Subject: Solar car kit for our science range

Hello,

We sell science kits for children of eight and up, made for us under contract. We need a small four-wheeled solar rover car that a child builds, sets in the sun and switches on by hand. It runs straight ahead. We expect to sell 20,000 a year.

Our lesson sheets assume a solar supply of 1.5 V and 0.35 W in full sun, and no battery. On that, the car must start by itself on level ground and on a 5% slope. On the level it should do at least 0.4 m/s, but never more than 1.5 m/s, so that a child can catch it. It runs on dry paving and must clear 6 mm grit. The turning of the wheels should show from 3 m away.

The built car must fit a box space of 120 x 90 x 60 mm and weigh no more than 100 g. The child has no tools and no wet glue, should never have to push harder than 50 N, and must not be able to wire it wrongly.

Children are rough. The car must bear a hand leaning on its middle with 50 N, and a 0.7 m fall from a table without the motor coming loose. If it is blocked by a wall in full sun, nothing may be damaged. It must pass EN 71-1, and we look hard at sharp points.

We aim for a factory price of 4 euros. The maker is a small plastics moulder with an assembly bench. Its presses take parts up to 50 mm long, and our tooling money covers six small moulds. Bench work should stay near three minutes a kit.

Please send us a proposal.

Regards,
Product manager, science kits

**Design reasoning**

**What 0.35 W has to do**

I estimate 85 g for the car, so it weighs 0.085 × 9.81 = 0.83 N. A 5% slope takes 0.04 N of that. Starting friction on paving is my least certain figure. I allow 0.06 N, which makes 0.10 N on the slope.

The other loads come from children:
- A 50 N hand on the middle puts 12.5 N on each wheel.
- In a fall, the motor is the heavy piece that wants to leave.

**Motor and gear ratio**

A bought 300-size solar motor, 24.4 mm across and 12.3 mm long, fits the supply. At 1.5 V it should give 1.2 mN m stalled, 0.5 mN m rated and 1,700 rpm free. It draws 0.2 A stalled, or 0.30 W, which the panel can feed.

With 43 mm wheels, the choices are:

| Drive | Result | Verdict |
|---|---|---|
| Wheels on the motor shaft | 1.2 / 21.5 = 0.056 N at stall; 3.8 m/s free | does not start, and too fast |
| One gear pair, 3.9:1 | 0.20 N at stall; 0.98 m/s free | chosen |
| One pair, 6:1, same pinion | gear tip 1.6 mm above the ground | hits the grit |
| Two stages, 15:1 | 0.26 m/s free | too slow, and more pieces |

The chosen pair has 13 and 51 teeth of module 0.5. At 90% efficiency the rear axle gets 1.2 × 3.92 × 0.9 = 4.2 mN m at stall. The slope needs 0.10 × 21.5 = 2.2 mN m. At the motor's rated torque it turns at about 990 rpm, which gives 0.57 m/s. The gear's tip radius is 13.1 mm, so it stays 8.4 mm above the ground, and its cover 6.8 mm.

The front axle has no drive. The rear axle drives both wheels without a differential, since the car only runs straight. The motor lies over the rear half, so the driven wheels carry more than half the weight. To pull 0.10 N they need a friction coefficient of at most 0.25.

**A body longer than the press allows**

| Body | Why it wins or loses |
|---|---|
| One piece | 43 mm wheels in line need axles over 43 mm apart; with 4.5 mm beyond each hole that is 52 mm, over the press limit |
| Front and rear halves of different shape | two moulds |
| One block used twice, turned round | chosen: one mould, 32.5 mm long plus a 3 mm peg |

Each block has an axle hole and a round bay. The rear bay holds the motor and the front one takes the slack of the leads, closed on the gear side by a foam plug. The motor stops on the front block go unused, which costs less than a second mould.

The blocks meet through 1 mm double-sided foam tape. Each has a 2.4 mm peg that enters the other's 2.5 mm socket, so they line up before the tape grabs. Screws would need a tool.

**Holding the motor without a screw**

The bay is 24.8 mm across and open 15 mm wide below, so its jaws spring. The motor enters pinion first until its face meets two stops. Two 0.4 mm barbs then snap behind the can, with 0.2 mm of play. Two ribs on a 24.1 mm circle press the can against a third rib toward the axle. Bay and axle holes lie in one moulding, so the 16.1 mm gear centres do not depend on how the child joins the blocks.

**Axles and sideways play**

A wheel's load acts 33.5 mm from the car's middle, and the bearing edge is at 9.7 mm. The bending moment is 12.5 × 23.8 = 298 N mm. On the axles, 2.12 mm thick between their knurls, that is 298 / 0.935 = 319 MPa, and drawn C45 wire yields above 500 MPa. A 1.5 mm shaft would see 900 MPa.

The shafts run in plain 2.2 mm holes. With about 0.2 N on each hole in normal running, no bush is needed.

A collar on the drive axle sits between block and gear. It stops the gear and takes side thrust, so a push on a wheel does not load the gear's press fit. Spacer tubes do this job at the other three places. Each axle has 0.6 mm of end play. The pinion is 4.5 mm wide against 1.5 mm for the gear, so they stay in full mesh.

**A cover over the gears**

At stall the motor pushes the teeth with only 4.2 / 12.75 = 0.33 N, but a child who pushes the car by hand drives them much harder. The motor shaft's chamfered end also stands 3.7 mm past the pinion. A cover with 1 mm walls closes off the mesh and the shaft's end. Its two pegs enter cross holes in the rear block, and the axle passes through its neck. The neck ends 0.7 mm short of the wheel's boss, so the wheel keeps the cover on, as long as it stays on itself. The cover takes the sixth mould and adds to the price.

**Wheels that a thumb can fit**

Each tyre has a 2.1 mm bore that guides the axle, and three pointed ribs on a 1.9 mm circle that crush on to its knurl. I estimate 20 to 45 N. The bore is blind, so no axle end shows. A bright centre with five forked spokes snaps into the black tyre at any turn, which makes the rotation visible. It costs one more mould, but no painting.

**Pieces and processes**

| Piece | Material | Process, and what it asks |
|---|---|---|
| Body block, 2 | ABS | injection moulded; draft, and two slides for pockets and joint face |
| Tyre, 4 | PP | injection moulded; parts at the crown |
| Wheel centre, 4 | PP | injection moulded; parts at the flange |
| Axle gear, pinion | acetal | injection moulded with teeth |
| Gear cover | PP | injection moulded; parts at its rim |
| Axle, drive axle | steel C45, nickel plated | cold-headed wire, thinned at the ends and knurled |
| Spacer, 3 | HDPE | sawn from tube |
| Bay plug | foam (EVA) | die-cut |
| Joint and panel pads | foam tape | die-cut |

That is six moulds, all that the tooling money covers. At 20,000 kits, the tyre and wheel centre moulds each make 80,000 pieces.

Bought: motor, panel, latching push switch, switch tape, leads and two heat-shrink sleeves for the switch's tabs.

**One loop of wire**

The panel is 54 x 50 mm and lies flat on top, 5.5 mm above the tyres. Three leads link panel, switch and motor. The maker solders them as one harness, so the child has nothing to connect. Plugs would cost money and could be reversed.

The panel feeds 0.25 A at most, against 1 A for the switch and 0.8 A for the leads, so I leave out a fuse. The switch sits on the nose with its plunger 5.4 mm behind the front of the tyres, so the tyres meet a wall first.

**Order of building**

The maker presses on the pinion and axle gear, solders the loop and shrinks a sleeve over each switch tab. The child then:
1. snaps the motor into the rear block;
2. adds the joint pad and front block;
3. tapes on the switch and lays its lead through the gap in the front bay;
4. tapes on the panel, stows the slack and pushes in the plug;
5. slides in both axles and adds the gear cover and the spacers;
6. snaps the centres into the tyres and presses the wheels on.

The slack lets the panel lie beside the car until step 4. The tape joints are not meant to be reopened.

**Check against the brief**

- Size: met, 100 x 81 x 50.3 mm in 120 x 90 x 60 mm.
- Mass: 85 g by estimate; to be weighed.
- Supply: met, 1.5 V and 0.35 W, no battery.
- Starting on level and slope: 0.20 N against 0.06 and 0.10 N; to be tested, as friction is estimated.
- Speed: 0.57 m/s at rated load. Even unloaded at the panel's open 1.8 V it is 1.17 m/s. Both are inside 0.4 to 1.5 m/s; to be tested.
- Grit: met, 6.8 mm clear under the gear cover against 6 mm.
- Visible turning: to be tested.
- No tools or wet glue: met. Pushes under 50 N: to be tested.
- Wiring: met, soldered by the maker. If a harness is soldered wrongly the car runs backward, so each is tried under a lamp.
- Leaning hand: the axles bear it. The tape joint is to be tested; it is the weak place. The hand bends it with 25 × 28.5 = 710 N mm, and the pull at its lower edge must first be worked out against the tape's strength.
- Fall: not yet met at the barbs; to be tested once they are larger. I estimate a 100 N blow and 36 MPa in the motor stops when it lands on the gear side. Landing on the other side loads the 0.4 mm barbs, which are the weaker hold, with 100 / (2 × 3 × 0.4) = 42 MPa. ABS yields at about 40 MPa, so the barbs must become larger before release; the stops stay below it, with little to spare.
- Blocked in sun: currents are within ratings; motor heating at 0.30 W is to be tested.
- EN 71-1: to be tested. Axle ends are covered, the gear cover closes off the mesh and the motor shaft's end, and insulating sleeves cover the switch's metal tabs up to their bends. Four weak spots are left: the bends are bare, the gear's flat back can be touched below and behind the body, a child who pulls off that rear wheel frees the cover too, and the panel's corners are square. None is solved yet: the sleeves must reach round the bends, the gear's back needs a guard, the cover a snap and the panel rounded corners.
- Moulds and press: met, six moulds, longest moulding 43 mm of the 50 mm allowed.
- Bench time: to be timed.
- Price: not costed; whether it meets 4 euros has to be worked out from quotes. The doubled block, standard motor, plain bearings and tape joints serve it; the gear cover adds to it.

One more trade-off is the bearing play, which lets an axle skew. Plain 2 mm axles would have 0.2 mm of it across a 20 mm body, or about 0.01 rad. With the axles 57 mm apart, one skewed axle would give a curve of 57 / 0.01 = 5,700 mm radius, or 0.35 m aside in 2 m, which is not straight ahead. The knurls have to pass through, so the holes can hardly shrink. The axles are therefore 2.12 mm thick between their knurls. The 0.08 mm of play that is left allows 0.004 rad, which gives a radius of 57 / 0.004 = 14,250 mm, or 0.14 m aside in 2 m. If both axles skew opposite ways, it is twice that. The car will still wander somewhat over a long run. That is an open point: the buyer has to say how much drift the lessons allow, and for less the holes must be reamed and the axles thickened to suit. Whether it runs straight enough, with the tape joint's share included, is to be tested. A moulded hole 0.08 mm too small would grip the axle, so whether each axle spins freely is to be tested too.

design.py (build123d, millimetres) builds the pieces and their assembly, and ends with product, the parts list, where each made piece names the folder of its shop programs. Its other words: bodies: what moves as one, the first standing still; joins: how the copies of a body hold; joints: a tree, each at 0 in the pose drawn; holds_by: the pair that keeps a setting, or hand, or load; couples: gears, screws, belts and cables; rolls: how it runs on the floor; cables: drawn only; order: each copy with the way it comes from, and how far; show: about six seconds of the product at work; along: threaded on before the wire is fixed; yearly: how many are made in a year; spec: the ratings, loads, sizes and flows of such a product; drives: what moves each axis; tolerances: datums, sizes and fits that matter, by piece.

FILE: design.py
"""Solar rover car kit: a panel feeds one motor, which drives the rear axle through one pair of spur gears."""
from math import acos, cos, degrees, radians, sin, tan

from build123d import *


LOW = (Align.CENTER, Align.CENTER, Align.MIN)
HIGH = (Align.CENTER, Align.CENTER, Align.MAX)
DRAFT = 0.6  # degrees, on faces along a mould's pull
SLOPE = tan(radians(DRAFT))
SHUT_OFF = 3.5  # degrees, where a mould's steel shuts on steel
SHUT_SLOPE = tan(radians(SHUT_OFF))
LEAD_IN = 0.3
TAPE = 1  # double-sided foam tape

# Shafts and their fits
SHAFT_D = 2
AXLE_L, PILOT_L, KNURL_L = 60, 4.5, 3  # each end has a plain pilot, then a straight knurl
JOURNAL_D, JOURNAL_L = 2.12, 42  # thicker between the knurls, to run closely in the body; ends short of the wheels' bosses
THRUST_D, THRUST_L, THRUST_EDGE = 4, 1.9, 0.2  # the drive axle's collar, between block and gear
GEAR_SEAT_D = 2.4  # larger than the wheel's knurl, so that the gear passes that freely
BORE_OVER = 0.1  # a ribbed bore over its shaft, as much as a knurl's crests stand up
CRUSH_RIBS, CRUSH_TIP, CRUSH_FLANK = 3, 0.1, 20  # pointed ribs, which a thumb crushes with 20 to 45 N
KNURL_SQUEEZE, SMOOTH_SQUEEZE = 0.1, 0.2  # the ribs' circle under a knurled seat and under the motor's smooth shaft
BEARING_BORE = 2.2  # runs on a shaft
END_PLAY = 0.3  # each side of a block
SPACER_D, SPACER_BORE = 4, 2.5  # stock tube

# Gears
MODULE, PRESSURE_ANGLE = 0.5, 20
PINION_TEETH, GEAR_TEETH = 13, 51
SHIFT = 0.3  # plus on the pinion, minus on the gear
TOOTH_THINNING, ROOT_ROUND = 0.03, 0.15
CENTRES = MODULE * (PINION_TEETH + GEAR_TEETH) / 2 + 0.1
MESH_ANGLE = 34  # the motor lies so far above the axle's level
PINION_W, PINION_GAP = 4.5, 0.3
GEAR_W = 1.5
GEAR_HUB_D, GEAR_HUB_L = 5.6, 0.8  # alike on both faces, so that the gear fits either way round
GEAR_L = GEAR_W + 2 * GEAR_HUB_L

# Motor, 300 size (RF-300)
MOTOR_D, CAN_L, CAN_EDGE, MOTOR_PROUD = 24.4, 12.3, 0.9, 0.8
END_PLATE_D, END_PLATE_SUNK = 23.4, 0.3  # crimped inside the can
MOTOR_BOSS_D, MOTOR_BOSS_H = 6, 1.2
MOTOR_SHAFT_L, MOTOR_HOLE_R, MOTOR_HOLE_D, MOTOR_HOLE_ANGLES = 9.7, 8.5, 1.6, (0, 30, 90)
MOTOR_SHAFT_IN, MOTOR_HOLE_DEPTH = 2, 3
TERMINAL_R, TERMINAL = 8, (2.4, 0.4, 2.5)

# Body block: X from the joint face outward, Y up from the underside, Z across
BLOCK_L, BLOCK_H, BLOCK_W, BLOCK_EDGE = 32.5, 30.5, 20, 0.4
BROW_L, BROW_H, CHIN = 5.5, 4.5, 1.2  # the chamfers of the outer end
NAPE, JAW_ROUND = 1.2, 1.2  # the chamfer over the joint face, and the jaws' tips
AXLE_AT = (28, 4.5)
BAY_AT = (AXLE_AT[0] - CENTRES * cos(radians(MESH_ANGLE)), AXLE_AT[1] + CENTRES * sin(radians(MESH_ANGLE)))
BAY_D, BAY_DRAFT, BAY_GAP = 24.8, 0.8, 15  # takes a 300-size motor; open below, so that its jaws spring
GRIP_D, GRIP_W, GRIP_ANGLES = 24.1, 0.9, (120 - MESH_ANGLE, 240 - MESH_ANGLE)  # two ribs that spring the can against a third
STOP_ANGLES = (-MESH_ANGLE, 150 - MESH_ANGLE)  # two stops reach over the can's face, behind the gear and under the panel
STOP_W, STOP_T, STOP_TIP_R, STOP_FOOT_R, STOP_ROOT, STOP_RELIEF_R = 6, 1.2, 10.6, 14.1, 0.5, 2.5
BARB, BARB_W, BARB_L, BARB_PLAY = 0.4, 3, 6.5, 0.2  # two barbs on the springing ribs snap behind the can
MOTOR_X = BLOCK_W / 2 + MOTOR_PROUD  # the can's face, from the block's middle
BARB_Z = MOTOR_X - CAN_L - BARB_PLAY
PEG_D, PEG_L, PEG_PLAY, PEG_Y, PEG_Z = 2.4, 3, 0.1, 5, 5  # each block's peg enters the other's socket through the tape
PEG_HOLE_D = 3  # in the joint pad
CROSS_HOLE_D, HOLE_EDGE, OUTER_HOLE_AT = 2.6, 0.2, (23, 26)
INNER_HOLE_AT = (4, 24.5)  # under the panel's overhang
DIMPLE_D, DIMPLE_DEPTH, DIMPLE_AT = 2.2, 1.4, (29.8, 16)  # under the switch pad
MARK_D, MARK_DEPTH, MARK_AT = 4, 0.2, (28.5, 25)
TOP_GROOVE_X, TOP_GROOVE_W, TOP_GROOVE_DEPTH = 24, 2.2, 1.8  # under the panel
END_GROOVE_Y, END_GROOVE_W, END_GROOVE_DEPTH, END_NOTCH_DEPTH = 20.3, 1.6, 1.2, 2.4
SIDE_WALL, END_WALL, WALL = 2.5, 2.2, 1.3  # round the cored pockets
END_POCKET_TOP, POCKET_CORNER = 26, 0.5
JOINT_POCKET_FOOT, JOINT_POCKET_L = 17, 20.4

# Tyre: Z from the open side outward
TYRE_R, TYRE_W, TYRE_WALL = 21.5, 14, 1.2
MOUTH_R, CROWN_R, CROWN_Z = 19.8, 20.5, 7
SHOULDER, SIDEWALL = (20.2, 10.8), (17.6, 13.2)
BEAD_EDGE = 0.6
LUGS, LUG_R, LUG_ROOT_W, LUG_TIP_W, LUG_Z = 22, 21.2, 3.8, 2.7, 13.1
BAND_W, BAND_H = 3, 0.3
STUD_W, STUD_L = 1.3, 2.4
WELL_MOUTH_D = 27.9
NUBS, NUB_D, NUB_W, NUB_L, NUB_PLAY = 3, 26.9, 3, 4, 0.1  # snap over the wheel centre's flange and press on its barrel
NUB_WINDOW_W = 8  # under a nub, so that the well's wall springs
SPOKES, SPOKE_W, WEB_Z, WEB_T, WEB_R, WINDOW_CORNER = 6, 2, 4.5, 1.5, 5, 1
RIB_T, RIB_END, RIB_TOE = 0.9, 1.5, 1.2
RIB_START_R, RIB_SET_BACK = 3.4, 0.1  # lands beside the boss for the gates, clear of the spacer
SEAT_L, BOSS_CORE_D = 2, 2.6
BOSS_D, BOSS_OUT = 5, 4.5
WHEEL_X = 26.5  # the open side, from the car's middle

# Wheel centre: Z from its back outward
RIM_D, RIM_H, RIM_SUNK = 27, 6, 0.5
RIM_LIP_R, RIM_STEP, RIM_INNER_R, RIM_FOOT_R = 12.4, 0.7, 11.7, 11.2
FORKS, HUB_H, HUB_R = 5, 2.2, 2.6
FORK_CREST = [(3.9, HUB_H), (6.6, 3.4), (RIM_LIP_R, 3.1)]
FORK_OUTLINE = [(2, 0.8), (4.2, 2.4), (6.3, 3.1), (12, 2.8)]
FORK_WINDOW = [(4.3, 0), (6.6, 1.6), (12.5, 1.4)]
FORK_BLEND = 2
HUB_CAP_R, HUB_CAP_H = 1.9, 0.7
BOLT_R, BOLT_D, BOLT_H = 3.1, 1, 0.3
FLANGE_D, FLANGE_H = 27.6, 0.9  # round, so that it snaps in at any turn
RIM_Z = TYRE_W - RIM_SUNK - RIM_H
NUB_Z = RIM_Z + FLANGE_H + NUB_PLAY

# Solar panel
PANEL_W, PANEL_L, PANEL_T = 50, 54, 1.7
BOARD_T, RESIN_EDGE = 0.8, 1.6
CELLS, CELL_W, CELL_L, CELL_PITCH, CELL_T = 3, 12.4, 50, 15.8, 0.3
BUSBAR_W, BUSBAR_L, RIBBON_T = 1.7, 45.5, 0.1
SOLDER_D, SOLDER_T, SOLDER_X, SOLDER_Y = 4, 0.1, -17, 7
PANEL_PAD_L = 50

# Push switch: X across, Y up, Z from its back to the plunger
SWITCH_W, SWITCH_H, SWITCH_T, SWITCH_EDGE = 17.6, 11, 7, 0.5
SWITCH_SEAM_Z, CLIP_X, CLIP_W, CLIP_DEPTH = 4.5, 4.3, 1.2, 0.7
COLLAR_D, COLLAR_H = 8, 1.2
PLUNGER_D, PLUNGER_OUT = 4.2, 3.6
PLUNGER_IN, STROKE = 2, 1.5
TAB_T, TAB_Z, NECK_W, TAB_W, TAB_L, TAB_END = 0.3, 4.8, 2.4, 5, 7, -5
TAB_SLOT = (4.2, 2)
SLEEVE_T, SLEEVE_L = 0.3, 8.6  # insulates each tab up to its bend
SWITCH_Y = 13.8  # above the block's underside
SWITCH_PAD_H, SWITCH_PAD_WING = 10, 4.5

# Bay plug and leads
PLUG_D, PLUG_T, PLUG_SUNK = 26, 5, 0.1  # as cut, before the bay squeezes it
PLUG_NICK_R, PLUG_NICK_DEPTH, PLUG_NICK_ANGLE = 2.6, 1.8, 18
LEAD_D = 1

# Gear cover, in the body block's places
COVER_T, COVER_GAP = 1, 0.6  # its walls, and the room round gears and shaft
COVER_Z = MOTOR_X + STOP_T + LEAD_IN  # its rim passes over the motor's stops
COVER_BORE, COVER_NECK = 3.2, WHEEL_X - BOSS_OUT - 0.7  # the axle's way out, which ends just short of the wheel's boss
COVER_EAR, COVER_POST_D = 2.2, 3.4

# Places in the car
BLOCK_Y = TAPE / 2
BLOCK_Z = TYRE_R - AXLE_AT[1]
AXLE_Y = BLOCK_Y + AXLE_AT[0]
BAY_Y, BAY_Z = BLOCK_Y + BAY_AT[0], BLOCK_Z + BAY_AT[1]
SIDE_X = BLOCK_W / 2
NOSE_Y = -BLOCK_Y - BLOCK_L
TOP_Z = BLOCK_Z + BLOCK_H
SWITCH_Z = BLOCK_Z + SWITCH_Y
THRUST_X = SIDE_X + END_PLAY
GEAR_X = THRUST_X + THRUST_L
SPACER_L = WHEEL_X - BOSS_OUT - THRUST_X
TAB_X = SIDE_X + TAPE + 0.1 + SLEEVE_T
WHEELS = [(1, -AXLE_Y, 20), (-1, -AXLE_Y, 147), (1, AXLE_Y, 307), (-1, AXLE_Y, 147)]  # side, place, and the angle at which it stands


def polar(r, angle):
    return r * cos(radians(angle)), r * sin(radians(angle))


def ring_block(profile, widths):
    """A block on +X: a ring of the given section, cut to the given widths at their heights."""
    with BuildPart(mode=Mode.PRIVATE) as block:
        with BuildSketch(Plane.XZ):
            Polygon(*profile, align=None)
        revolve(axis=Axis.Z)
        with BuildSketch(Plane.YZ):
            Polygon(*[(w / 2, z) for w, z in widths], *[(-w / 2, z) for w, z in reversed(widths)], align=None)
        extrude(amount=TYRE_R + 1, mode=Mode.INTERSECT)
    return block.part


def press_bore(shaft_d, squeeze, length, blind=False):
    """A bore that guides its shaft and grips it by pointed ribs, with a lead-in at each open end."""
    mouth, grip = shaft_d / 2 + LEAD_IN, (shaft_d - squeeze) / 2
    rib = [(grip + rise, CRUSH_TIP / 2 + rise * tan(radians(CRUSH_FLANK))) for rise in (-CRUSH_TIP / 2, LEAD_IN)]
    with BuildPart(mode=Mode.PRIVATE) as bore:
        with BuildSketch():
            Circle((shaft_d + BORE_OVER) / 2)
            with PolarLocations(0, CRUSH_RIBS):
                Polygon(*[(x, -y) for x, y in rib], *reversed(rib), align=None, mode=Mode.SUBTRACT)
            Circle(grip)
        extrude(amount=length)
        with Locations(Plane.XY, *([] if blind else [Plane((0, 0, length), z_dir=(0, 0, -1))])):
            Cone(mouth, mouth - 2 * LEAD_IN, 2 * LEAD_IN, align=LOW)
    return bore.part


def cored_pocket(outline, axis, mouth, depth):
    """A side core's room: the outline less the bay's tube, between side walls that open toward the mouth."""
    half = BLOCK_W / 2 - SIDE_WALL
    with BuildPart() as pocket:
        with BuildSketch() as room:
            Polygon(*outline, align=None)
            fillet([v for v in room.vertices() if Vector(v).dot(Vector(axis)) > 0 and (Vector(v) - Vector(BAY_AT)).length > BAY_D / 2 + WALL], POCKET_CORNER)
            with Locations(BAY_AT):
                Circle(BAY_D / 2 + WALL, mode=Mode.SUBTRACT)
        extrude(amount=half, both=True)
        with BuildSketch(Plane((0, 0, 0), x_dir=axis, z_dir=Vector(axis).cross(Vector(0, 0, 1)))):
            narrow = half - depth * SLOPE
            Polygon((mouth, -half), (mouth + depth, -narrow), (mouth + depth, narrow), (mouth, half), align=None)
        extrude(amount=BLOCK_L, both=True, mode=Mode.INTERSECT)
    return pocket.part


def block_pockets():
    """The three pockets that keep the block's walls thin: two from below, one from the joint face."""
    x, y = BAY_AT
    tube = BAY_D / 2 + WALL
    start = -LEAD_IN
    lean = END_POCKET_TOP * SLOPE
    end, roof, jaw = BLOCK_L - END_WALL, BLOCK_H - NAPE - WALL / 2, BAY_GAP / 2 + WALL
    outer = [(x + jaw, start), (end + lean / 2, start), (end - lean / 2, END_POCKET_TOP), (x + tube + lean / 2, END_POCKET_TOP),
             (x + tube, y - WALL), (x + jaw + lean / 2, y - WALL)]
    inner = [(END_WALL, start), (x - jaw, start), (x - jaw - lean / 2, y / 2), (END_WALL + lean / 4, y / 2)]
    upper = [(start, JOINT_POCKET_FOOT), (x, JOINT_POCKET_FOOT + lean), (x - WALL, y + tube), (JOINT_POCKET_L, y + tube + lean / 4),
             (JOINT_POCKET_L, roof - lean), (start, roof)]
    return [cored_pocket(outer, (0, 1, 0), start, BLOCK_H), cored_pocket(inner, (0, 1, 0), start, BLOCK_H), cored_pocket(upper, (1, 0, 0), start, BLOCK_L)]


def stop_widths():
    """A motor stop's widths at their heights: it narrows from the bay's waist outward."""
    return [(STOP_W + 2 * (MOTOR_X - z) * SHUT_SLOPE, z) for z in (BARB_Z, MOTOR_X + STOP_T)]


def motor_seat():
    """What holds the motor, about its axis: it comes from -Z, spreads the jaws at the barbs, and ends against the stops."""
    half, bay, can, grip = BLOCK_W / 2, BAY_D / 2, MOTOR_D / 2, GRIP_D / 2
    buried, land = bay + WALL / 2, can + BARB_PLAY / 4
    foot, flat, top, barb_foot = half - 2 * LEAD_IN, half - SIDE_WALL, MOTOR_X + STOP_T, BARB_Z - BARB_L
    lean = BLOCK_W * SLOPE
    datum = ring_block([(buried, -foot), (buried, MOTOR_X), (can, MOTOR_X), (can, -flat)], [(GRIP_W - lean, -foot), (GRIP_W + lean, MOTOR_X)])
    rib = ring_block([(buried, -foot), (buried, foot), (grip, flat), (grip, -flat)], [(GRIP_W - lean, -foot), (GRIP_W + lean, BARB_Z), (GRIP_W - lean, foot)])
    barb = ring_block([(buried, barb_foot), (buried, BARB_Z), (grip - BARB, BARB_Z), (grip - BARB, BARB_Z - 2 * LEAD_IN), (bay + LEAD_IN / 2, barb_foot)],
                      [(BARB_W - lean, barb_foot), (BARB_W, BARB_Z)])
    stop = ring_block([(bay, BARB_Z), (buried, BARB_Z), (buried, foot), (STOP_FOOT_R, foot), (STOP_FOOT_R - LEAD_IN, MOTOR_X), (buried, top), (STOP_TIP_R + LEAD_IN, top),
                       (STOP_TIP_R, MOTOR_X), (land - STOP_ROOT, MOTOR_X), (land, MOTOR_X - STOP_ROOT)], stop_widths())
    # The rib toward the axle stands at the can's radius and sets the mesh
    features = [(datum, -MESH_ANGLE), *[(shape, angle) for angle in GRIP_ANGLES for shape in (rib, barb)], *[(stop, angle) for angle in STOP_ANGLES]]
    return [shape.rotate(Axis.Z, angle) for shape, angle in features]


def make_body_block():
    half, bay = BLOCK_W / 2, BAY_D / 2
    seat = motor_seat()
    with BuildPart() as block:
        # The outline with the gap between the jaws; the joint face is square, without draft
        with BuildSketch() as outline:
            Polygon((-LEAD_IN, 0), (BLOCK_L - CHIN, 0), (BLOCK_L, CHIN), (BLOCK_L, BLOCK_H - BROW_H), (BLOCK_L - BROW_L, BLOCK_H),
                    (NAPE, BLOCK_H), (-LEAD_IN, BLOCK_H - NAPE - LEAD_IN), align=None)
            with Locations((BAY_AT[0], 0)):
                Rectangle(BAY_GAP, BAY_AT[1], mode=Mode.SUBTRACT)
            fillet(outline.vertices().group_by(Axis.Y)[0].sort_by(Axis.X)[1:3], JAW_ROUND)
        extrude(amount=half, taper=DRAFT)
        split(bisect_by=Plane.YZ)
        chamfer(block.edges().group_by(Axis.Z)[-1], BLOCK_EDGE)
        # The grooves across the top and the end
        with BuildSketch():
            with Locations((TOP_GROOVE_X, BLOCK_H)):
                SlotOverall(2 * TOP_GROOVE_DEPTH, TOP_GROOVE_W, rotation=90)
            with Locations((BLOCK_L, END_GROOVE_Y)):
                SlotOverall(2 * END_GROOVE_DEPTH, END_GROOVE_W)
        extrude(amount=half, taper=-DRAFT, mode=Mode.SUBTRACT)
        with BuildSketch(Plane.XY.offset(half)), Locations((BLOCK_L, END_GROOVE_Y)):
            SlotOverall(2 * END_NOTCH_DEPTH, END_GROOVE_W + 3 * half * SLOPE)
        extrude(amount=-DIMPLE_DEPTH, mode=Mode.SUBTRACT)
        # Axle bearing, cross holes and marks
        with Locations((*AXLE_AT, half)):
            CounterSinkHole(BEARING_BORE / 2, BEARING_BORE / 2 + LEAD_IN, SIDE_WALL + 2 * LEAD_IN, 90)
        with Locations((*INNER_HOLE_AT, half)):
            CounterSinkHole(CROSS_HOLE_D / 2, CROSS_HOLE_D / 2 + HOLE_EDGE, SIDE_WALL + 2 * LEAD_IN, 90)
        with Locations(OUTER_HOLE_AT):
            Cone(CROSS_HOLE_D / 2 - half * SLOPE, CROSS_HOLE_D / 2, half, align=LOW, mode=Mode.SUBTRACT)
        with Locations((*OUTER_HOLE_AT, half)):
            Cone(CROSS_HOLE_D / 2 - HOLE_EDGE, CROSS_HOLE_D / 2 + HOLE_EDGE, 2 * HOLE_EDGE, align=HIGH, mode=Mode.SUBTRACT)
        with Locations((*DIMPLE_AT, half)):
            Hole(DIMPLE_D / 2, DIMPLE_DEPTH)
        with Locations((*MARK_AT, half)):
            Hole(MARK_D / 2, MARK_DEPTH)
        mirror(about=Plane.XY)
        # Motor bay, narrowest at the barbs, with a lead-in at each mouth
        with BuildSketch(Plane.XZ.shift_origin((BAY_AT[0], 0, 0)).offset(-BAY_AT[1])):
            far, near = (bay + depth * tan(radians(BAY_DRAFT)) for depth in (half + BARB_Z, half - BARB_Z))
            Polygon((0, -half), (far + LEAD_IN, -half), (far, LEAD_IN - half), (bay, BARB_Z), (near, half - LEAD_IN), (near + LEAD_IN, half), (0, half), align=None)
        revolve(axis=Axis((*BAY_AT, 0), (0, 0, 1)), mode=Mode.SUBTRACT)
        # The motor's seat, relieved round the axle for collar, hub and spacer
        with Locations(BAY_AT):
            add(seat)
        with Locations((*AXLE_AT, half)):
            Cone(STOP_RELIEF_R, STOP_RELIEF_R + 2 * LEAD_IN, MOTOR_PROUD + STOP_T, align=LOW, mode=Mode.SUBTRACT)
        # Peg and socket, which set the two blocks and their axles in line
        with BuildPart(Plane((0, PEG_Y, PEG_Z), z_dir=(-1, 0, 0))) as peg:
            Cylinder(PEG_D / 2, PEG_L, align=LOW)
            chamfer(peg.edges().group_by(Axis.X)[0], LEAD_IN)
        with Locations(Plane((0, PEG_Y, -PEG_Z), z_dir=(-1, 0, 0))):
            CounterSinkHole((PEG_D + PEG_PLAY) / 2, (PEG_D + PEG_PLAY) / 2 + LEAD_IN, END_WALL + LEAD_IN, 90)
        add(block_pockets(), mode=Mode.SUBTRACT)
    return block.part


def nub_window():
    """The room under a nub, through the well's wall."""
    inner, outer, lean = NUB_D / 2 - LEAD_IN, WELL_MOUTH_D / 2 + TYRE_WALL + 2 * LEAD_IN, (NUB_Z - WEB_Z) * SHUT_SLOPE
    return ring_block([(inner - lean, WEB_Z), (outer + lean, WEB_Z), (outer, NUB_Z), (inner, NUB_Z)], [(NUB_WINDOW_W + 2 * lean, WEB_Z), (NUB_WINDOW_W, NUB_Z)])


def make_tyre():
    well, inner = WELL_MOUTH_D / 2 - (RIM_Z - WEB_Z) * SLOPE, MOUTH_R - TYRE_WALL
    well_mouth = (WELL_MOUTH_D / 2 + RIM_H * SLOPE, TYRE_W - BEAD_EDGE)
    roof = TYRE_W - 1.5 * TYRE_WALL
    buried = MOUTH_R - TYRE_WALL / 2
    low, high = CROWN_Z - STUD_L / 2, CROWN_Z + STUD_L / 2
    lug = ring_block([(buried, CROWN_Z), (LUG_R, CROWN_Z), (LUG_R - 0.1, LUG_Z), (SIDEWALL[0] - 0.4, SIDEWALL[1] + 0.2), (SIDEWALL[0] - 0.4, roof + 0.2), (buried, SHOULDER[1])],
                      [(LUG_ROOT_W, CROWN_Z), (LUG_TIP_W, TYRE_W)])
    band = ring_block([(buried, 0), (MOUTH_R + BAND_H, 0), (CROWN_R + BAND_H, CROWN_Z), (buried, CROWN_Z)],
                       [(BAND_W - BAND_H, 0), (BAND_W, CROWN_Z)])
    stud = ring_block([(buried, low), (TYRE_R - 0.05, low), (TYRE_R, CROWN_Z), (TYRE_R - 0.05, high), (buried, high)],
                       [(STUD_W - 0.1, low), (STUD_W, CROWN_Z), (STUD_W - 0.1, high)])
    well_back, nub_top = well + TYRE_WALL / 2, NUB_Z + NUB_L
    nub = ring_block([(NUB_D / 2, NUB_Z), (well_back, NUB_Z), (well_back, nub_top), (well_mouth[0], nub_top), (NUB_D / 2, NUB_Z + LEAD_IN)],
                     [(NUB_W, NUB_Z), (NUB_W - 2 * NUB_L * SLOPE, nub_top)])
    seat = ring_block([(RIM_D / 2 - SEAT_L, WEB_Z + WEB_T), (well_back, WEB_Z + WEB_T), (well_back, RIM_Z), (RIM_D / 2 - SEAT_L + 0.1, RIM_Z)],
                      [(RIB_T + 0.1, WEB_Z), (RIB_T, RIM_Z)])
    window = nub_window()
    with BuildPart() as tyre:
        # Drum, shoulder, sidewall and the well for the wheel centre
        with BuildSketch(Plane.XZ):
            with BuildLine():
                Polyline((inner - SHOULDER[1] * 2 * SLOPE, SHOULDER[1] - TYRE_WALL), (inner, 0), (MOUTH_R, 0), (CROWN_R, CROWN_Z), SHOULDER)
                TangentArc(SHOULDER, SIDEWALL, tangent=Vector(SHOULDER) - Vector(CROWN_R, CROWN_Z))
                ThreePointArc(SIDEWALL, ((SIDEWALL[0] + well_mouth[0]) / 2, TYRE_W), well_mouth)
                corner = (SIDEWALL[0] - TYRE_WALL, roof)
                Polyline(well_mouth, (well, WEB_Z), (well + TYRE_WALL, WEB_Z),
                         (well_mouth[0] + TYRE_WALL, roof - LEAD_IN), (well_mouth[0] + TYRE_WALL + LEAD_IN, roof), corner)
                RadiusArc(corner, (inner - SHOULDER[1] * 2 * SLOPE, SHOULDER[1] - TYRE_WALL), 3.5)
            make_face()
        revolve(axis=Axis.Z)
        # Tread
        pitch = 360 / LUGS
        with PolarLocations(0, LUGS):
            add(lug)
        with PolarLocations(0, LUGS, start_angle=pitch / 2):
            add(band)
        with PolarLocations(0, 2 * LUGS):
            add(stud)
        # Spoked web
        with BuildSketch(Plane.XY.offset(WEB_Z)) as web:
            Circle(WEB_R)
            with PolarLocations(0, SPOKES):
                Rectangle(well_back, SPOKE_W, align=(Align.MIN, Align.CENTER))
            fillet(web.vertices().filter_by(lambda v: Vector(v.X, v.Y).length < WEB_R + 0.1), WINDOW_CORNER)
        extrude(amount=WEB_T)
        # Boss, and its ribs, which sweep on to the drum
        with Locations((0, 0, -BOSS_OUT)):
            Cone(BOSS_D / 2, BOSS_D / 2 + (BOSS_OUT + WEB_Z) * SLOPE, BOSS_OUT + WEB_Z, align=LOW)
        with BuildPart(mode=Mode.PRIVATE) as rib:
            with BuildSketch(Plane.XZ):
                with BuildLine():
                    start, knee, toe = (RIB_START_R, RIB_SET_BACK - BOSS_OUT), (well, WEB_Z - RIB_END), (inner + 0.1, RIB_TOE)
                    Polyline(toe, (buried, SHOULDER[1]), (SIDEWALL[0] - 0.4, roof + 0.2), (well_back, roof + 0.2), (well_back, WEB_Z), (BOSS_D / 3, WEB_Z),
                             (BOSS_D / 3, start[1]), start, knee)
                    TangentArc(knee, toe, tangent=Vector(knee) - Vector(start))
                make_face()
            extrude(amount=RIB_T, both=True)
            with BuildSketch(Plane.YZ):
                flank = [(RIB_T / 2, -BOSS_OUT), (RIB_T / 2 + (BOSS_OUT + TYRE_W) * SLOPE, TYRE_W)]
                Polygon(*flank, *[(-y, z) for y, z in reversed(flank)], align=None)
            extrude(amount=TYRE_R, mode=Mode.INTERSECT)
        with PolarLocations(0, SPOKES):
            add(rib.part)
        # The seats that the wheel centre rests on, and the nubs that hold it there
        with PolarLocations(0, SPOKES):
            add(seat)
        with PolarLocations(0, NUBS, start_angle=180 / SPOKES):
            add(nub)
            add(window, mode=Mode.SUBTRACT)
        with Locations((0, 0, -BOSS_OUT)):
            add(press_bore(SHAFT_D, KNURL_SQUEEZE, AXLE_L / 2 - WHEEL_X + BOSS_OUT, blind=True), mode=Mode.SUBTRACT)
        # The boss runs on to the wheel centre's hub, so that a thumb presses straight onto the axle
        with Locations((0, 0, WEB_Z + WEB_T)):
            Cone(BOSS_D / 2, BOSS_D / 2 - 0.1, RIM_Z - WEB_Z - WEB_T, align=LOW)
        with Locations((0, 0, RIM_Z)):
            Hole(BOSS_CORE_D / 2, RIM_Z - WEB_Z - LEAD_IN)
    return tyre.part


def make_wheel_centre():
    outer = RIM_D / 2
    face = outer - RIM_H * SLOPE
    with BuildPart() as centre:
        # Forked spokes and hub, dished toward the middle
        with BuildPart(mode=Mode.PRIVATE) as fork:
            with BuildSketch() as outline:
                Polygon(*[(x, -y) for x, y in FORK_OUTLINE], *reversed(FORK_OUTLINE), align=None)
                fillet(outline.vertices().filter_by(lambda v: HUB_R < v.X < RIM_FOOT_R), FORK_BLEND)
            extrude(amount=RIM_H, taper=2 * DRAFT)
            with BuildSketch() as window:
                Polygon(FORK_WINDOW[0], *[(x, -y) for x, y in FORK_WINDOW[1:]], *reversed(FORK_WINDOW[1:]), align=None)
                fillet(window.vertices().group_by(Axis.X)[1], FORK_BLEND)
                fillet(window.vertices().group_by(Axis.X)[0], FORK_BLEND / 2)
            extrude(amount=RIM_H, taper=-2 * DRAFT, mode=Mode.SUBTRACT)
        with PolarLocations(0, FORKS):
            add(fork.part)
        Cone(HUB_R, HUB_R - 2 * RIM_H * SLOPE, RIM_H, align=LOW)
        with BuildSketch(Plane.XZ) as dish:
            Polygon((0, 0), (RIM_LIP_R, 0), *reversed(FORK_CREST), (0, HUB_H), align=None)
            fillet(dish.vertices().group_by(Axis.Y)[-1], 2 * FORK_BLEND)
        revolve(axis=Axis.Z, mode=Mode.INTERSECT)
        # Barrel with its stepped lip, and the flange at its back
        with BuildSketch(Plane.XZ) as barrel:
            flange = [(FLANGE_D / 2 - LEAD_IN, 0), (FLANGE_D / 2, LEAD_IN), (FLANGE_D / 2, FLANGE_H), (outer, FLANGE_H)]
            Polygon((RIM_FOOT_R, 0), *flange, (face, RIM_H), (RIM_LIP_R, RIM_H), (RIM_LIP_R - 0.1, RIM_H - RIM_STEP), (RIM_INNER_R, RIM_H - RIM_STEP), align=None)
            fillet(barrel.vertices().group_by(Axis.Y)[-1], LEAD_IN)
        revolve(axis=Axis.Z)
        # Hub cap and dummy bolts
        with BuildSketch(Plane.XZ) as cap:
            with Locations((0, HUB_H)):
                Rectangle(HUB_CAP_R, HUB_CAP_H, align=Align.MIN)
            fillet(cap.vertices().group_by(Axis.Y)[-1].sort_by(Axis.X)[-1], HUB_CAP_H - 0.1)
        revolve(axis=Axis.Z)
        with Locations((0, 0, HUB_H)), PolarLocations(BOLT_R, FORKS):
            Cylinder(BOLT_D / 2, BOLT_H, align=LOW)
    return centre.part


def gear_outline(teeth, shift):
    """Involute spur teeth, with one tooth on +X."""
    pitch = MODULE * teeth / 2
    base = pitch * cos(radians(PRESSURE_ANGLE))
    tip, root = pitch + MODULE * (1 + shift), pitch - MODULE * (1.25 - shift)
    thickness = MODULE * (radians(90) + 2 * shift * tan(radians(PRESSURE_ANGLE))) - TOOTH_THINNING

    def half_angle(r):
        involute = lambda radius: tan(acos(base / radius)) - acos(base / radius)
        return degrees(thickness / 2 / pitch + involute(pitch) - involute(max(r, base)))

    foot = root + ROOT_ROUND
    radii = [foot + (tip - foot) * k / 4 for k in range(5)]
    with BuildSketch(mode=Mode.PRIVATE) as outline:
        with BuildLine():
            for tooth in range(teeth):
                at, following = tooth * 360 / teeth, (tooth + 1) * 360 / teeth
                Spline([polar(r, at - half_angle(r)) for r in radii])
                ThreePointArc(polar(tip, at - half_angle(tip)), polar(tip, at), polar(tip, at + half_angle(tip)))
                Spline([polar(r, at + half_angle(r)) for r in reversed(radii)])
                ThreePointArc(polar(foot, at + half_angle(foot)), polar(root, (at + following) / 2), polar(foot, following - half_angle(foot)))
        make_face()
    return outline.sketch


def make_pinion():
    with BuildPart() as pinion:
        extrude(gear_outline(PINION_TEETH, SHIFT), PINION_W, dir=(0, 0, 1))
        add(press_bore(SHAFT_D, SMOOTH_SQUEEZE, PINION_W), mode=Mode.SUBTRACT)
    return pinion.part


def make_axle_gear():
    with BuildPart() as gear:
        with Locations((0, 0, GEAR_HUB_L)):
            add(extrude(gear_outline(GEAR_TEETH, -SHIFT), GEAR_W, dir=(0, 0, 1), mode=Mode.PRIVATE))
        Cylinder(GEAR_HUB_D / 2, GEAR_L, align=LOW)
        fillet(gear.edges().filter_by(lambda e: e.is_closed and 0 < e.center().Z < GEAR_L - LEAD_IN), GEAR_W / 3)
        add(press_bore(GEAR_SEAT_D, KNURL_SQUEEZE, GEAR_L), mode=Mode.SUBTRACT)
    return gear.part


def make_axle():
    # Knurled where the wheels are pressed on; the knurls are drawn plain
    end, step = AXLE_L / 2, JOURNAL_L / 2
    half = [(0, end), (SHAFT_D / 2 - LEAD_IN, end), (SHAFT_D / 2, end - LEAD_IN), (SHAFT_D / 2, step + LEAD_IN), (JOURNAL_D / 2, step)]
    with BuildPart() as axle:
        with BuildSketch(Plane.XZ):
            Polygon(*[(r, -z) for r, z in half], *reversed(half), align=None)
        revolve(axis=Axis.Z)
    return axle.part


def make_drive_axle():
    """The plain axle with a collar, which stops the gear and takes the side thrust, and a knurled seat for the gear."""
    with BuildPart() as axle:
        add(make_axle())
        with Locations((0, 0, THRUST_X)):
            Cylinder(THRUST_D / 2, THRUST_L, align=LOW)
        with Locations((0, 0, GEAR_X)):
            Cylinder(GEAR_SEAT_D / 2, GEAR_L - LEAD_IN, align=LOW)
        with Locations((0, 0, GEAR_X + GEAR_L)):
            Cone(GEAR_SEAT_D / 2, JOURNAL_D / 2, LEAD_IN, align=HIGH)
        fillet(axle.edges().filter_by(GeomType.CIRCLE).filter_by_position(Axis.Z, THRUST_X - LEAD_IN, GEAR_X + LEAD_IN), THRUST_EDGE)
    return axle.part


def make_gear_cover():
    """A cup over gear and pinion; its posts stand on the block's side, with their pegs in the cross holes, and the wheel keeps it there."""
    gear_room = MODULE * (GEAR_TEETH / 2 + 1 - SHIFT) + COVER_GAP
    pinion_room = MODULE * (PINION_TEETH / 2 + 1 + SHIFT) + COVER_GAP
    lid = MOTOR_X + MOTOR_BOSS_H + PINION_GAP + PINION_W + COVER_GAP
    shaft_end = MOTOR_X + MOTOR_SHAFT_L + COVER_GAP
    bore = COVER_BORE / 2
    with BuildPart() as cover:
        # The plate that reaches up to the cross holes
        with BuildSketch(Plane.XY.offset(COVER_Z)) as plate:
            left, right, top = INNER_HOLE_AT[0] - COVER_EAR, OUTER_HOLE_AT[0] + COVER_EAR, OUTER_HOLE_AT[1] + COVER_EAR
            Polygon(AXLE_AT, (right, top), (left, top), (left, INNER_HOLE_AT[1] - COVER_EAR), BAY_AT, align=None)
            fillet(plate.vertices().filter_by(lambda v: v.Y > BAY_AT[1] + COVER_EAR), COVER_EAR)
        extrude(amount=COVER_T)
        # The cup, round over the gear and square over the pinion, and then the room in it
        for grow, height, mode in ((COVER_T, lid + COVER_T - COVER_Z, Mode.ADD), (0, lid - COVER_Z, Mode.SUBTRACT)):
            with Locations((*AXLE_AT, COVER_Z)):
                Cone(gear_room + grow, gear_room + grow - height * SLOPE, height, align=LOW, mode=mode)
            with BuildSketch(Plane.XY.offset(COVER_Z)), Locations(BAY_AT):
                RectangleRounded(2 * (pinion_room + grow), 2 * (pinion_room + grow), 1 + grow)
            extrude(amount=height, taper=DRAFT, mode=mode)
        # The axle's neck, and the cap over the motor shaft's end
        for at, top, end in ((AXLE_AT, COVER_NECK, COVER_NECK + LEAD_IN), (BAY_AT, shaft_end + COVER_T, shaft_end)):
            with Locations((*at, lid)):
                Cone(bore + COVER_T, bore + COVER_T - (top - lid) * SLOPE, top - lid, align=LOW)
                Cone(bore, bore - (end - lid) * SLOPE, end - lid, align=LOW, mode=Mode.SUBTRACT)
        with Locations((*INNER_HOLE_AT, BLOCK_W / 2), (*OUTER_HOLE_AT, BLOCK_W / 2)):
            Cylinder(COVER_POST_D / 2, COVER_Z + COVER_T / 2 - BLOCK_W / 2, align=LOW)
            Cone((PEG_D - LEAD_IN) / 2, PEG_D / 2, PEG_L, align=HIGH)
    return cover.part


def make_spacer():
    with BuildPart() as spacer:
        with BuildSketch():
            Circle(SPACER_D / 2)
            Circle(SPACER_BORE / 2, mode=Mode.SUBTRACT)
        extrude(amount=SPACER_L)
    return spacer.part


def make_bay_plug():
    with BuildPart() as plug:
        with BuildSketch():
            Circle(PLUG_D / 2)
            with Locations((PLUG_D / 2 + PLUG_NICK_R - PLUG_NICK_DEPTH, 0)):
                Circle(PLUG_NICK_R, mode=Mode.SUBTRACT)  # the red lead's way out
        extrude(amount=PLUG_T)
    return plug.part


def make_joint_pad():
    """X up from the blocks' underside, Y across; the pegs pass through it."""
    with BuildPart() as pad:
        with BuildSketch():
            with Locations((BLOCK_EDGE, 0)):
                Rectangle(BLOCK_H - NAPE - 2 * BLOCK_EDGE, BLOCK_W - 2 * BLOCK_EDGE, align=(Align.MIN, Align.CENTER))
            with Locations((PEG_Y, -PEG_Z), (PEG_Y, PEG_Z)):
                Circle(PEG_HOLE_D / 2, mode=Mode.SUBTRACT)
        extrude(amount=TAPE)
    return pad.part


def make_panel_pad():
    with BuildPart() as pad:
        Box(PANEL_PAD_L, BLOCK_W - 2 * BLOCK_EDGE, TAPE, align=LOW)
    return pad.part


def make_switch_pad():
    """A strip of tape on the nose, its ends wrapped round the block's corners."""
    with BuildPart() as pad:
        with BuildSketch(Plane.XZ) as section:
            with Locations((0, -TAPE)):
                Rectangle(BLOCK_W + 2 * TAPE, SWITCH_PAD_WING + TAPE, align=(Align.CENTER, Align.MIN))
            fillet(section.vertices().group_by(Axis.Y)[0], 2 * TAPE)
            with BuildSketch(mode=Mode.SUBTRACT) as inside:
                Rectangle(BLOCK_W, SWITCH_PAD_WING, align=(Align.CENTER, Align.MIN))
                fillet(inside.vertices().group_by(Axis.Y)[0], TAPE)
        extrude(amount=SWITCH_PAD_H / 2, both=True)
    return pad.part


def make_motor():
    with BuildPart() as motor:
        Cylinder(MOTOR_D / 2, CAN_L, align=HIGH)
        fillet(motor.edges().group_by(Axis.Z)[-1], CAN_EDGE)
        Cylinder(MOTOR_BOSS_D / 2, MOTOR_BOSS_H, align=LOW)
        with Locations((0, 0, -CAN_L)):
            Cylinder(END_PLATE_D / 2, END_PLATE_SUNK, align=LOW, mode=Mode.SUBTRACT)
        with Locations((0, 0, END_PLATE_SUNK - CAN_L)):
            Cylinder(MOTOR_BOSS_D / 2, MOTOR_BOSS_H, align=HIGH)  # rear bearing
            with PolarLocations(TERMINAL_R, 2, start_angle=90):
                Box(TERMINAL[1], TERMINAL[0], TERMINAL[2], align=HIGH)
        Hole(SHAFT_D / 2 + 0.02, MOTOR_SHAFT_IN + 0.2)
        with PolarLocations(0, 2), Locations(*[polar(MOTOR_HOLE_R, angle) for angle in MOTOR_HOLE_ANGLES]):
            Hole(MOTOR_HOLE_D / 2, MOTOR_HOLE_DEPTH)
    return motor.part


def make_motor_shaft():
    with BuildPart() as shaft:
        with Locations((0, 0, -MOTOR_SHAFT_IN)):
            Cylinder(SHAFT_D / 2, MOTOR_SHAFT_IN + MOTOR_SHAFT_L, align=LOW)
        chamfer(shaft.edges().group_by(Axis.Z)[-1], LEAD_IN)
    return shaft.part


def make_solar_cells():
    with BuildPart() as cells:
        with BuildSketch(Plane.XY.offset(PANEL_T)), GridLocations(CELL_PITCH, 0, CELLS, 1):
            Rectangle(CELL_W, CELL_L)
        extrude(amount=-CELL_T)
    return cells.part


def make_solar_conductors():
    with BuildPart() as conductors:
        with BuildSketch(Plane.XY.offset(PANEL_T)):
            Rectangle(BUSBAR_L, BUSBAR_W / 2)
            with GridLocations(CELL_PITCH, 0, CELLS, 1):
                Rectangle(CELL_W, BUSBAR_W)
        extrude(amount=RIBBON_T)
        with Locations((SOLDER_X, -SOLDER_Y), (SOLDER_X, SOLDER_Y)):
            Cylinder(SOLDER_D / 2, SOLDER_T, align=HIGH)  # solder pads
    return conductors.part


def make_solar_panel():
    with BuildPart() as panel:
        Box(PANEL_W, PANEL_L, BOARD_T, align=LOW)
        # The resin, which runs out toward the board's edge
        with BuildSketch(Plane.XY.offset(BOARD_T)):
            Rectangle(PANEL_W, PANEL_L)
        with BuildSketch(Plane.XY.offset(PANEL_T)):
            Rectangle(PANEL_W - 2 * RESIN_EDGE, PANEL_L - 2 * RESIN_EDGE)
        loft()
        add(make_solar_cells(), mode=Mode.SUBTRACT)
    return panel.part


def make_switch():
    with BuildPart() as switch:
        Box(SWITCH_W, SWITCH_H, SWITCH_T, align=LOW)
        chamfer(switch.edges().filter_by(Axis.Z) + switch.edges().group_by(Axis.Z)[-1], SWITCH_EDGE)
        # The cover's seam and the slots beside its clips
        with BuildSketch(Plane.XY.offset(SWITCH_SEAM_Z)):
            Rectangle(SWITCH_W + 1, SWITCH_H + 1)
            Rectangle(SWITCH_W, SWITCH_H - 2 * LEAD_IN, mode=Mode.SUBTRACT)
        extrude(amount=-0.2, mode=Mode.SUBTRACT)
        with GridLocations(2 * CLIP_X, SWITCH_H, 2, 2):
            Box(CLIP_W, 2 * CLIP_DEPTH, SWITCH_T, align=LOW, mode=Mode.SUBTRACT)
        with Locations((0, 0, SWITCH_T)):
            Cylinder(COLLAR_D / 2, COLLAR_H, align=LOW)
        fillet(switch.edges().group_by(Axis.Z)[-1], LEAD_IN)
        with Locations((0, 0, SWITCH_T + COLLAR_H)):
            Hole(PLUNGER_D / 2 + 0.1, COLLAR_H + PLUNGER_IN + STROKE)
    return switch.part


def make_switch_plunger():
    with BuildPart() as plunger:
        with Locations((0, 0, SWITCH_T - PLUNGER_IN)):
            Cylinder(PLUNGER_D / 2, PLUNGER_IN + PLUNGER_OUT, align=LOW)
        fillet(plunger.edges().group_by(Axis.Z)[-1], PLUNGER_D / 5)
    return plunger.part


def make_switch_tab():
    """A solder tab, folded back along the block's side."""
    with BuildPart() as tab:
        with BuildSketch(Plane.XZ) as neck:
            Polygon((SWITCH_W / 2, TAB_Z - TAB_T), (TAB_X, TAB_Z - TAB_T), (TAB_X, TAB_END + TAB_L), (TAB_X + TAB_T, TAB_END + TAB_L),
                    (TAB_X + TAB_T, TAB_Z), (SWITCH_W / 2, TAB_Z), align=None)
            fillet(neck.vertices().group_by(Axis.Y)[-1].sort_by(Axis.X)[-1], 3 * TAB_T)
            fillet(neck.vertices().sort_by_distance((TAB_X, TAB_Z - TAB_T, 0))[0], 2 * TAB_T)
        extrude(amount=NECK_W / 2, both=True)
        with BuildSketch(Plane.YZ.offset(TAB_X)), Locations((0, TAB_END + TAB_L / 2)):
            RectangleRounded(TAB_W, TAB_L, LEAD_IN)
            SlotOverall(*TAB_SLOT, rotation=90, mode=Mode.SUBTRACT)
        extrude(amount=TAB_T)
    return tab.part


def make_tab_sleeve():
    """Shrunk on to a solder tab, from just past its end up to its bend."""
    with BuildPart() as sleeve:
        with BuildSketch(Plane.XY.offset(TAB_END - LEAD_IN)):
            with Locations((TAB_X + TAB_T / 2, 0)):
                Rectangle(TAB_T + 2 * SLEEVE_T, TAB_W + 2 * SLEEVE_T)
                Rectangle(TAB_T, TAB_W, mode=Mode.SUBTRACT)
        extrude(amount=SLEEVE_L)
    return sleeve.part


def across(x, y, z, side=1, angle=0):
    """A place whose Z runs along the axles toward that side, its X turned up from the rear by the angle."""
    return Location(Plane((x, y, z), x_dir=(0, *polar(1, angle)), z_dir=(side, 0, 0)))

if __name__ == "__main__":
    block, tyre, centre, spacer, tab, sleeve = make_body_block(), make_tyre(), make_wheel_centre(), make_spacer(), make_switch_tab(), make_tab_sleeve()
    panel_place = Location((0, 0, TOP_Z + TAPE))
    switch_place = Location((0, NOSE_Y - TAPE, SWITCH_Z), (90, 0, 0))
    motor_place = across(MOTOR_X, BAY_Y, BAY_Z)
    assembly = Compound(children=[
        across(0, BLOCK_Y, BLOCK_Z) * block,  # Body block-1
        across(0, -BLOCK_Y, BLOCK_Z, -1, 180) * block,  # Body block-2
        Location(Plane((0, -BLOCK_Y, BLOCK_Z), x_dir=(0, 0, 1), z_dir=(0, 1, 0))) * make_joint_pad(),  # Joint pad-1
        Location((0, 0, TOP_Z), (0, 0, 90)) * make_panel_pad(),  # Panel pad-1
        Location((0, NOSE_Y, SWITCH_Z), (-90, 0, 0)) * make_switch_pad(),  # Switch pad-1
        across(SIDE_X - PLUG_SUNK - PLUG_T, -BAY_Y, BAY_Z, 1, 180 - PLUG_NICK_ANGLE) * make_bay_plug(),  # Bay plug-1
        panel_place * make_solar_panel(),  # Solar panel-1
        panel_place * make_solar_cells(),  # Solar cells-1
        panel_place * make_solar_conductors(),  # Solar conductors-1
        switch_place * make_switch(),  # Switch-1
        switch_place * make_switch_plunger(),  # Switch plunger-1
        *[switch_place * Location((0, 0, 0), (0, 0, turn)) * tab for turn in (0, 180)],  # Switch tab
        *[switch_place * Location((0, 0, 0), (0, 0, turn)) * sleeve for turn in (0, 180)],  # Tab sleeve
        motor_place * make_motor(),  # Motor-1
        motor_place * make_motor_shaft(),  # Motor shaft-1
        across(MOTOR_X + MOTOR_BOSS_H + PINION_GAP, BAY_Y, BAY_Z, 1, -MESH_ANGLE) * make_pinion(),  # Pinion-1
        across(GEAR_X, AXLE_Y, TYRE_R, 1, 180 - MESH_ANGLE + 180 / GEAR_TEETH) * make_axle_gear(),  # Axle gear-1
        across(0, -AXLE_Y, TYRE_R) * make_axle(),  # Axle-1
        across(0, AXLE_Y, TYRE_R) * make_drive_axle(),  # Drive axle-1
        across(0, BLOCK_Y, BLOCK_Z) * make_gear_cover(),  # Gear cover-1
        *[across(side * THRUST_X, y, TYRE_R, side) * spacer for side, y, _ in WHEELS if (side, y) != (1, AXLE_Y)],  # Spacer
        *[across(side * WHEEL_X, y, TYRE_R, side, angle + 180 / SPOKES) * tyre for side, y, angle in WHEELS],  # Tyre
        *[across(side * (WHEEL_X + RIM_Z), y, TYRE_R, side, angle) * centre for side, y, angle in WHEELS],  # Wheel centre
    ])

MOTOR = "low-current brushed solar motor RF-300 with long shaft, 3 V, 3500 rpm"
PANEL = "small solar panel 1.5 V 0.35 W, 54 x 50, epoxy, three cells"
SWITCH = "latching push switch 18 x 11, flashlight type, 30 V 1 A, solder tabs"
RATIO = GEAR_TEETH / PINION_TEETH
MESH_EFFICIENCY = 0.9
MOTOR_RATED, MOTOR_STALL, MOTOR_RPM = 0.0005, 0.0012, 1700

# Ends and ways of the leads
PAD_Z = TOP_Z + TAPE - SOLDER_T
TAB_Y = NOSE_Y - TAPE - TAB_END - 1
TERMINAL_X = MOTOR_X - CAN_L + END_PLATE_SUNK - TERMINAL[2]
NICK = polar((BAY_D - LEAD_D) / 2, 180 - PLUG_NICK_ANGLE)
NICK_Y, NICK_Z = -BAY_Y + NICK[0], BAY_Z + NICK[1]
LEAD_X = -SIDE_X - 4

product = {
    "name": "Solar rover car kit",
    "yearly": 20000,
    "pieces": {
        "Body block": {"folder": "body_block", "material": "ABS", "finish": "#f3f0e8 plastic"},
        "Tyre": {"folder": "tyre", "material": "PP", "finish": "#262628 plastic"},
        "Wheel centre": {"folder": "wheel_centre", "material": "PP", "finish": "#ffae12 plastic"},
        "Axle": {"folder": "axle", "material": "steel C45", "finish": "nickel"},  # drawn wire
        "Drive axle": {"folder": "drive_axle", "material": "steel C45", "finish": "nickel"},
        "Axle gear": {"folder": "axle_gear", "material": "acetal (POM)", "finish": "#f4efe8 plastic"},
        "Pinion": {"folder": "pinion", "material": "acetal (POM)", "finish": "#f4efe8 plastic"},
        "Gear cover": {"folder": "gear_cover", "material": "PP", "finish": "#f3f0e8 plastic"},
        "Spacer": {"folder": "spacer", "material": "HDPE", "finish": "#d9cf9a plastic"},
        "Bay plug": {"folder": "bay_plug", "material": "foam", "finish": "#6690c0 plastic"},
        "Joint pad": {"folder": "joint_pad", "material": "foam", "finish": "black rubber"},
        "Panel pad": {"folder": "panel_pad", "material": "foam", "finish": "black rubber"},
        "Switch pad": {"bought": "double-sided foam tape 10 x 1, black, 30 long off the roll", "material": "foam", "finish": "black rubber"},
        "Motor": {"bought": MOTOR, "material": "steel", "finish": "zinc steel", "grams": 21.6},  # the rotor's mass is counted with the can
        "Motor shaft": {"bought": MOTOR, "material": "steel", "finish": "steel", "grams": 0.3},
        "Solar panel": {"bought": PANEL, "material": "fibreglass and epoxy", "finish": "#1d1f26 plastic", "grams": 6.2},
        "Solar cells": {"bought": PANEL, "material": "silicon", "finish": "#3f5080 plastic", "grams": 1.3},
        "Solar conductors": {"bought": PANEL, "material": "tinned copper", "finish": "tinned", "grams": 0.05},
        "Switch": {"bought": SWITCH, "material": "PA6", "finish": "#2a2b2e plastic", "grams": 1.3},
        "Switch plunger": {"bought": SWITCH, "material": "PA6", "finish": "#2a2b2e plastic", "grams": 0.1},
        "Switch tab": {"bought": SWITCH, "material": "tinned brass", "finish": "tinned", "grams": 0.1},
        "Tab sleeve": {"bought": "heat-shrink sleeve 6.4 mm, adhesive-lined, black, 9 long", "material": "polyolefin", "finish": "black plastic", "grams": 0.04},
    },
    "bodies": {
        "chassis": ["Body block-1", "Body block-2", "Gear cover-1"],
        "front wheels": ["Axle-1", "Spacer-1", "Spacer-2", "Tyre-1", "Tyre-2", "Wheel centre-1", "Wheel centre-2"],
        "rear wheels": ["Drive axle-1", "Axle gear-1", "Spacer-3", "Tyre-3", "Tyre-4", "Wheel centre-3", "Wheel centre-4"],
        "rotor": ["Motor shaft-1", "Pinion-1"],
        "plunger": ["Switch plunger-1"],
    },
    "joins": [
        # Glue is the tape's own adhesive, and the sleeves' lining
        ["Joint pad-1", "Body block-1", "glue"], ["Joint pad-1", "Body block-2", "glue"],
        ["Panel pad-1", "Body block-1", "glue"], ["Panel pad-1", "Body block-2", "glue"], ["Solar panel-1", "Panel pad-1", "glue"],
        ["Switch pad-1", "Body block-2", "glue"], ["Switch-1", "Switch pad-1", "glue"],
        *[[f"Tab sleeve-{k}", f"Switch tab-{k}", "glue"] for k in (1, 2)],
        ["Solar cells-1", "Solar panel-1", "glue"], ["Solar conductors-1", "Solar panel-1", "glue"],
        ["Motor-1", "Body block-1", "press"], ["Motor-1", "Body block-1", "snap"], ["Bay plug-1", "Body block-2", "press"],
        ["Pinion-1", "Motor shaft-1", "press"], ["Axle gear-1", "Drive axle-1", "press"],
        *[[f"Tyre-{k}", "Axle-1", "press"] for k in (1, 2)], *[[f"Tyre-{k}", "Drive axle-1", "press"] for k in (3, 4)],
        *[[f"Wheel centre-{k}", f"Tyre-{k}", "snap"] for k in (1, 2, 3, 4)],
    ],
    "joints": [
        {"name": "rear axle", "type": "hinge", "on": "chassis", "moves": "rear wheels", "at": [0, AXLE_Y, TYRE_R], "axis": [1, 0, 0]},
        {"name": "front axle", "type": "hinge", "on": "chassis", "moves": "front wheels", "at": [0, -AXLE_Y, TYRE_R], "axis": [1, 0, 0]},
        {"name": "motor", "type": "hinge", "on": "chassis", "moves": "rotor", "at": [MOTOR_X, BAY_Y, BAY_Z], "axis": [1, 0, 0]},
        {"name": "switch", "type": "slide", "on": "chassis", "moves": "plunger", "at": [0, NOSE_Y - TAPE - SWITCH_T, SWITCH_Z], "axis": [0, 1, 0], "range": [0, STROKE],
         "holds_by": ["Switch-1", "Switch plunger-1"]},  # its own spring returns the plunger, and its own latch keeps the contact
    ],
    "couples": [{"follows": "motor", "drive": "rear axle", "ratio": -RATIO, "between": ["Pinion-1", "Axle gear-1"]}],
    "drives": [{"joint": "rear axle", "by": ["Motor-1", "Motor shaft-1"], "rated": round(MOTOR_RATED * RATIO * MESH_EFFICIENCY, 4),
                "peak": round(MOTOR_STALL * RATIO * MESH_EFFICIENCY, 4), "speed": round(MOTOR_RPM * 6 / RATIO, -2), "brake": False}],
    "rolls": {"along": [0, -1, 0], "wheels": [["front axle", "Tyre-1"], ["rear axle", "Tyre-3"]], "driven_by": "rear axle"},
    # One rail: the panel, 1.5 V at work, 1.8 V open, 0.25 A shorted in full sun. No battery, driver, brake, encoder or sensor.
    # Motor, 22 mA free and 0.2 A stalled: fed from the panel's plus through the switch (two red leads), back by the black lead.
    # The switch (1 A) is the stop button and cuts the only drive; the 28 AWG leads bear 0.8 A.
    # Both leads of the panel have their slack in the front bay, so that it can lie beside the car, pads up, until it is stuck on.
    # At the switch the leads are drawn up to the sleeves, which hide their soldered ends.
    "cables": [
        {"d": LEAD_D, "finish": "#c8203c plastic", "through": [
            ["chassis", [SOLDER_X, -SOLDER_Y, PAD_Z], [0, -0.3, -1]],
            ["chassis", [-SIDE_X, -BAY_Y - 1, BAY_Z + 6], [1, 0, -0.1]],
            ["chassis", [-1, -BAY_Y + 6, BAY_Z + 1], [0.3, 0.1, -1]],
            ["chassis", [0, -BAY_Y, BAY_Z - 6], [0, -1, 0]],
            ["chassis", [0, NICK_Y + 3, BAY_Z - 1], [0.1, -0.6, 1]],
            ["chassis", [SIDE_X - PLUG_SUNK - PLUG_T, NICK_Y, NICK_Z], [1, 0, 0]],
            ["chassis", [SIDE_X, NICK_Y, NICK_Z], [1, 0, 0]],
            ["chassis", [TAB_X + TAB_T + SLEEVE_T + LEAD_D / 2, TAB_Y - 1, SWITCH_Z], [-1, -1, -0.5]]]},
        {"d": LEAD_D, "finish": "#c8203c plastic", "through": [
            ["chassis", [-TAB_X - TAB_T - SLEEVE_T, TAB_Y, SWITCH_Z], [-0.6, 1, -0.2]],
            ["chassis", [LEAD_X, -BAY_Y, BAY_Z - 4], [0, 1, -0.2]],
            ["chassis", [LEAD_X, BAY_Y / 2, BAY_Z - 6], [0.2, 1, -0.1]],
            ["chassis", [TERMINAL_X, BAY_Y, BAY_Z - TERMINAL_R], [1, 0, 0]]]},
        {"d": LEAD_D, "finish": "black plastic", "through": [
            ["chassis", [TERMINAL_X, BAY_Y, BAY_Z + TERMINAL_R], [-1, 0, 0]],
            ["chassis", [LEAD_X, BAY_Y / 3, BAY_Z + 3], [0, -1, -0.3]],
            ["chassis", [-SIDE_X, -BAY_Y + 7, BAY_Z], [1, -1, 0]],
            ["chassis", [-SIDE_X + 4, -BAY_Y, BAY_Z], [0, -1, 0]],
            ["chassis", [-SIDE_X - 2, -BAY_Y - 5, BAY_Z + 1], [-1, 0, 0.1]],
            ["chassis", [LEAD_X - 5, -BAY_Y + 4, BAY_Z + 4], [0, 1, 0.4]],
            ["chassis", [SOLDER_X, SOLDER_Y, PAD_Z], [0, 0.4, 1]]]},
    ],
    # The maker presses the pinion and the gear on, solders the loop on the bench, red to plus and black to minus, and shrinks a sleeve over each switch tab.
    # The leads pass through no hole: the red one is laid into the front bay through the gap between its jaws.
    "order": [
        {"put": ["Body block-1"]},
        {"group": "drive", "steps": [{"put": ["Motor-1", "Motor shaft-1"]}, {"put": ["Pinion-1"], "from": [1, 0, 0], "travel": 12}]},
        {"put": ["@drive"], "from": [-1, 0, 0], "travel": 35},
        {"put": ["Joint pad-1"], "from": [0, -1, 0], "travel": 10},
        {"put": ["Body block-2"], "from": [0, -1, 0], "travel": 10},
        {"put": ["Switch pad-1"], "from": [0, -1, 0], "travel": 10},
        {"group": "sleeved switch", "steps": [{"put": ["Switch-1", "Switch plunger-1", "Switch tab-1", "Switch tab-2"]},
                                              {"put": ["Tab sleeve-1", "Tab sleeve-2"], "from": [0, 1, 0], "travel": 12}]},
        {"put": ["@sleeved switch"], "from": [0, -1, 0], "travel": 15},
        {"put": ["Panel pad-1"], "from": [0, 0, 1], "travel": 10},
        {"put": ["Solar panel-1", "Solar cells-1", "Solar conductors-1"], "from": [0, 0, 1], "travel": 10},
        {"put": ["Bay plug-1"], "from": [1, 0, 0], "travel": 20},
        {"group": "rear shaft", "steps": [{"put": ["Drive axle-1"]}, {"put": ["Axle gear-1"], "from": [1, 0, 0], "travel": 24}]},
        {"put": ["@rear shaft"], "from": [1, 0, 0], "travel": 55},
        {"put": ["Gear cover-1"], "from": [1, 0, 0], "travel": 24},
        {"put": ["Axle-1"], "from": [1, 0, 0], "travel": 45},
        {"put": ["Spacer-1"], "from": [1, 0, 0], "travel": 24},
        {"put": ["Spacer-2", "Spacer-3"], "from": [-1, 0, 0], "travel": 24},
        *[step for k, (side, _, _) in enumerate(WHEELS, 1) for step in (
            {"group": f"wheel {k}", "steps": [{"put": [f"Tyre-{k}"]}, {"put": [f"Wheel centre-{k}"], "from": [side, 0, 0], "travel": 14}]},
            {"put": [f"@wheel {k}"], "from": [side, 0, 0], "travel": 12})],
    ],
    "show": [
        {"move": {"switch": STROKE}, "seconds": 0.5},
        {"move": {"switch": 0}, "seconds": 0.4},
        {"move": {"rear axle": 720}, "seconds": 4, "steady": True},
        {"move": {"switch": STROKE}, "seconds": 0.5},
        {"move": {"switch": 0}, "seconds": 0.4},
    ],
    # The core pins are ground to hold the ribs' circles, which set the pressing force
    "tolerances": {name: {"features": [{"at": [0, 0, z], "d": shaft - squeeze, "size": [-0.035, 0.035]}]} for name, z, shaft, squeeze in (
        ("Tyre", 0, SHAFT_D, KNURL_SQUEEZE), ("Axle gear", GEAR_L / 2, GEAR_SEAT_D, KNURL_SQUEEZE), ("Pinion", PINION_W / 2, SHAFT_D, SMOOTH_SQUEEZE))},
    "spec": {"grams": 85, "size": [2 * (WHEEL_X + TYRE_W), 2 * (AXLE_Y + TYRE_R), TOP_Z + TAPE + PANEL_T], "volts": 1.5, "watts": 0.35, "use": "toy"},
}
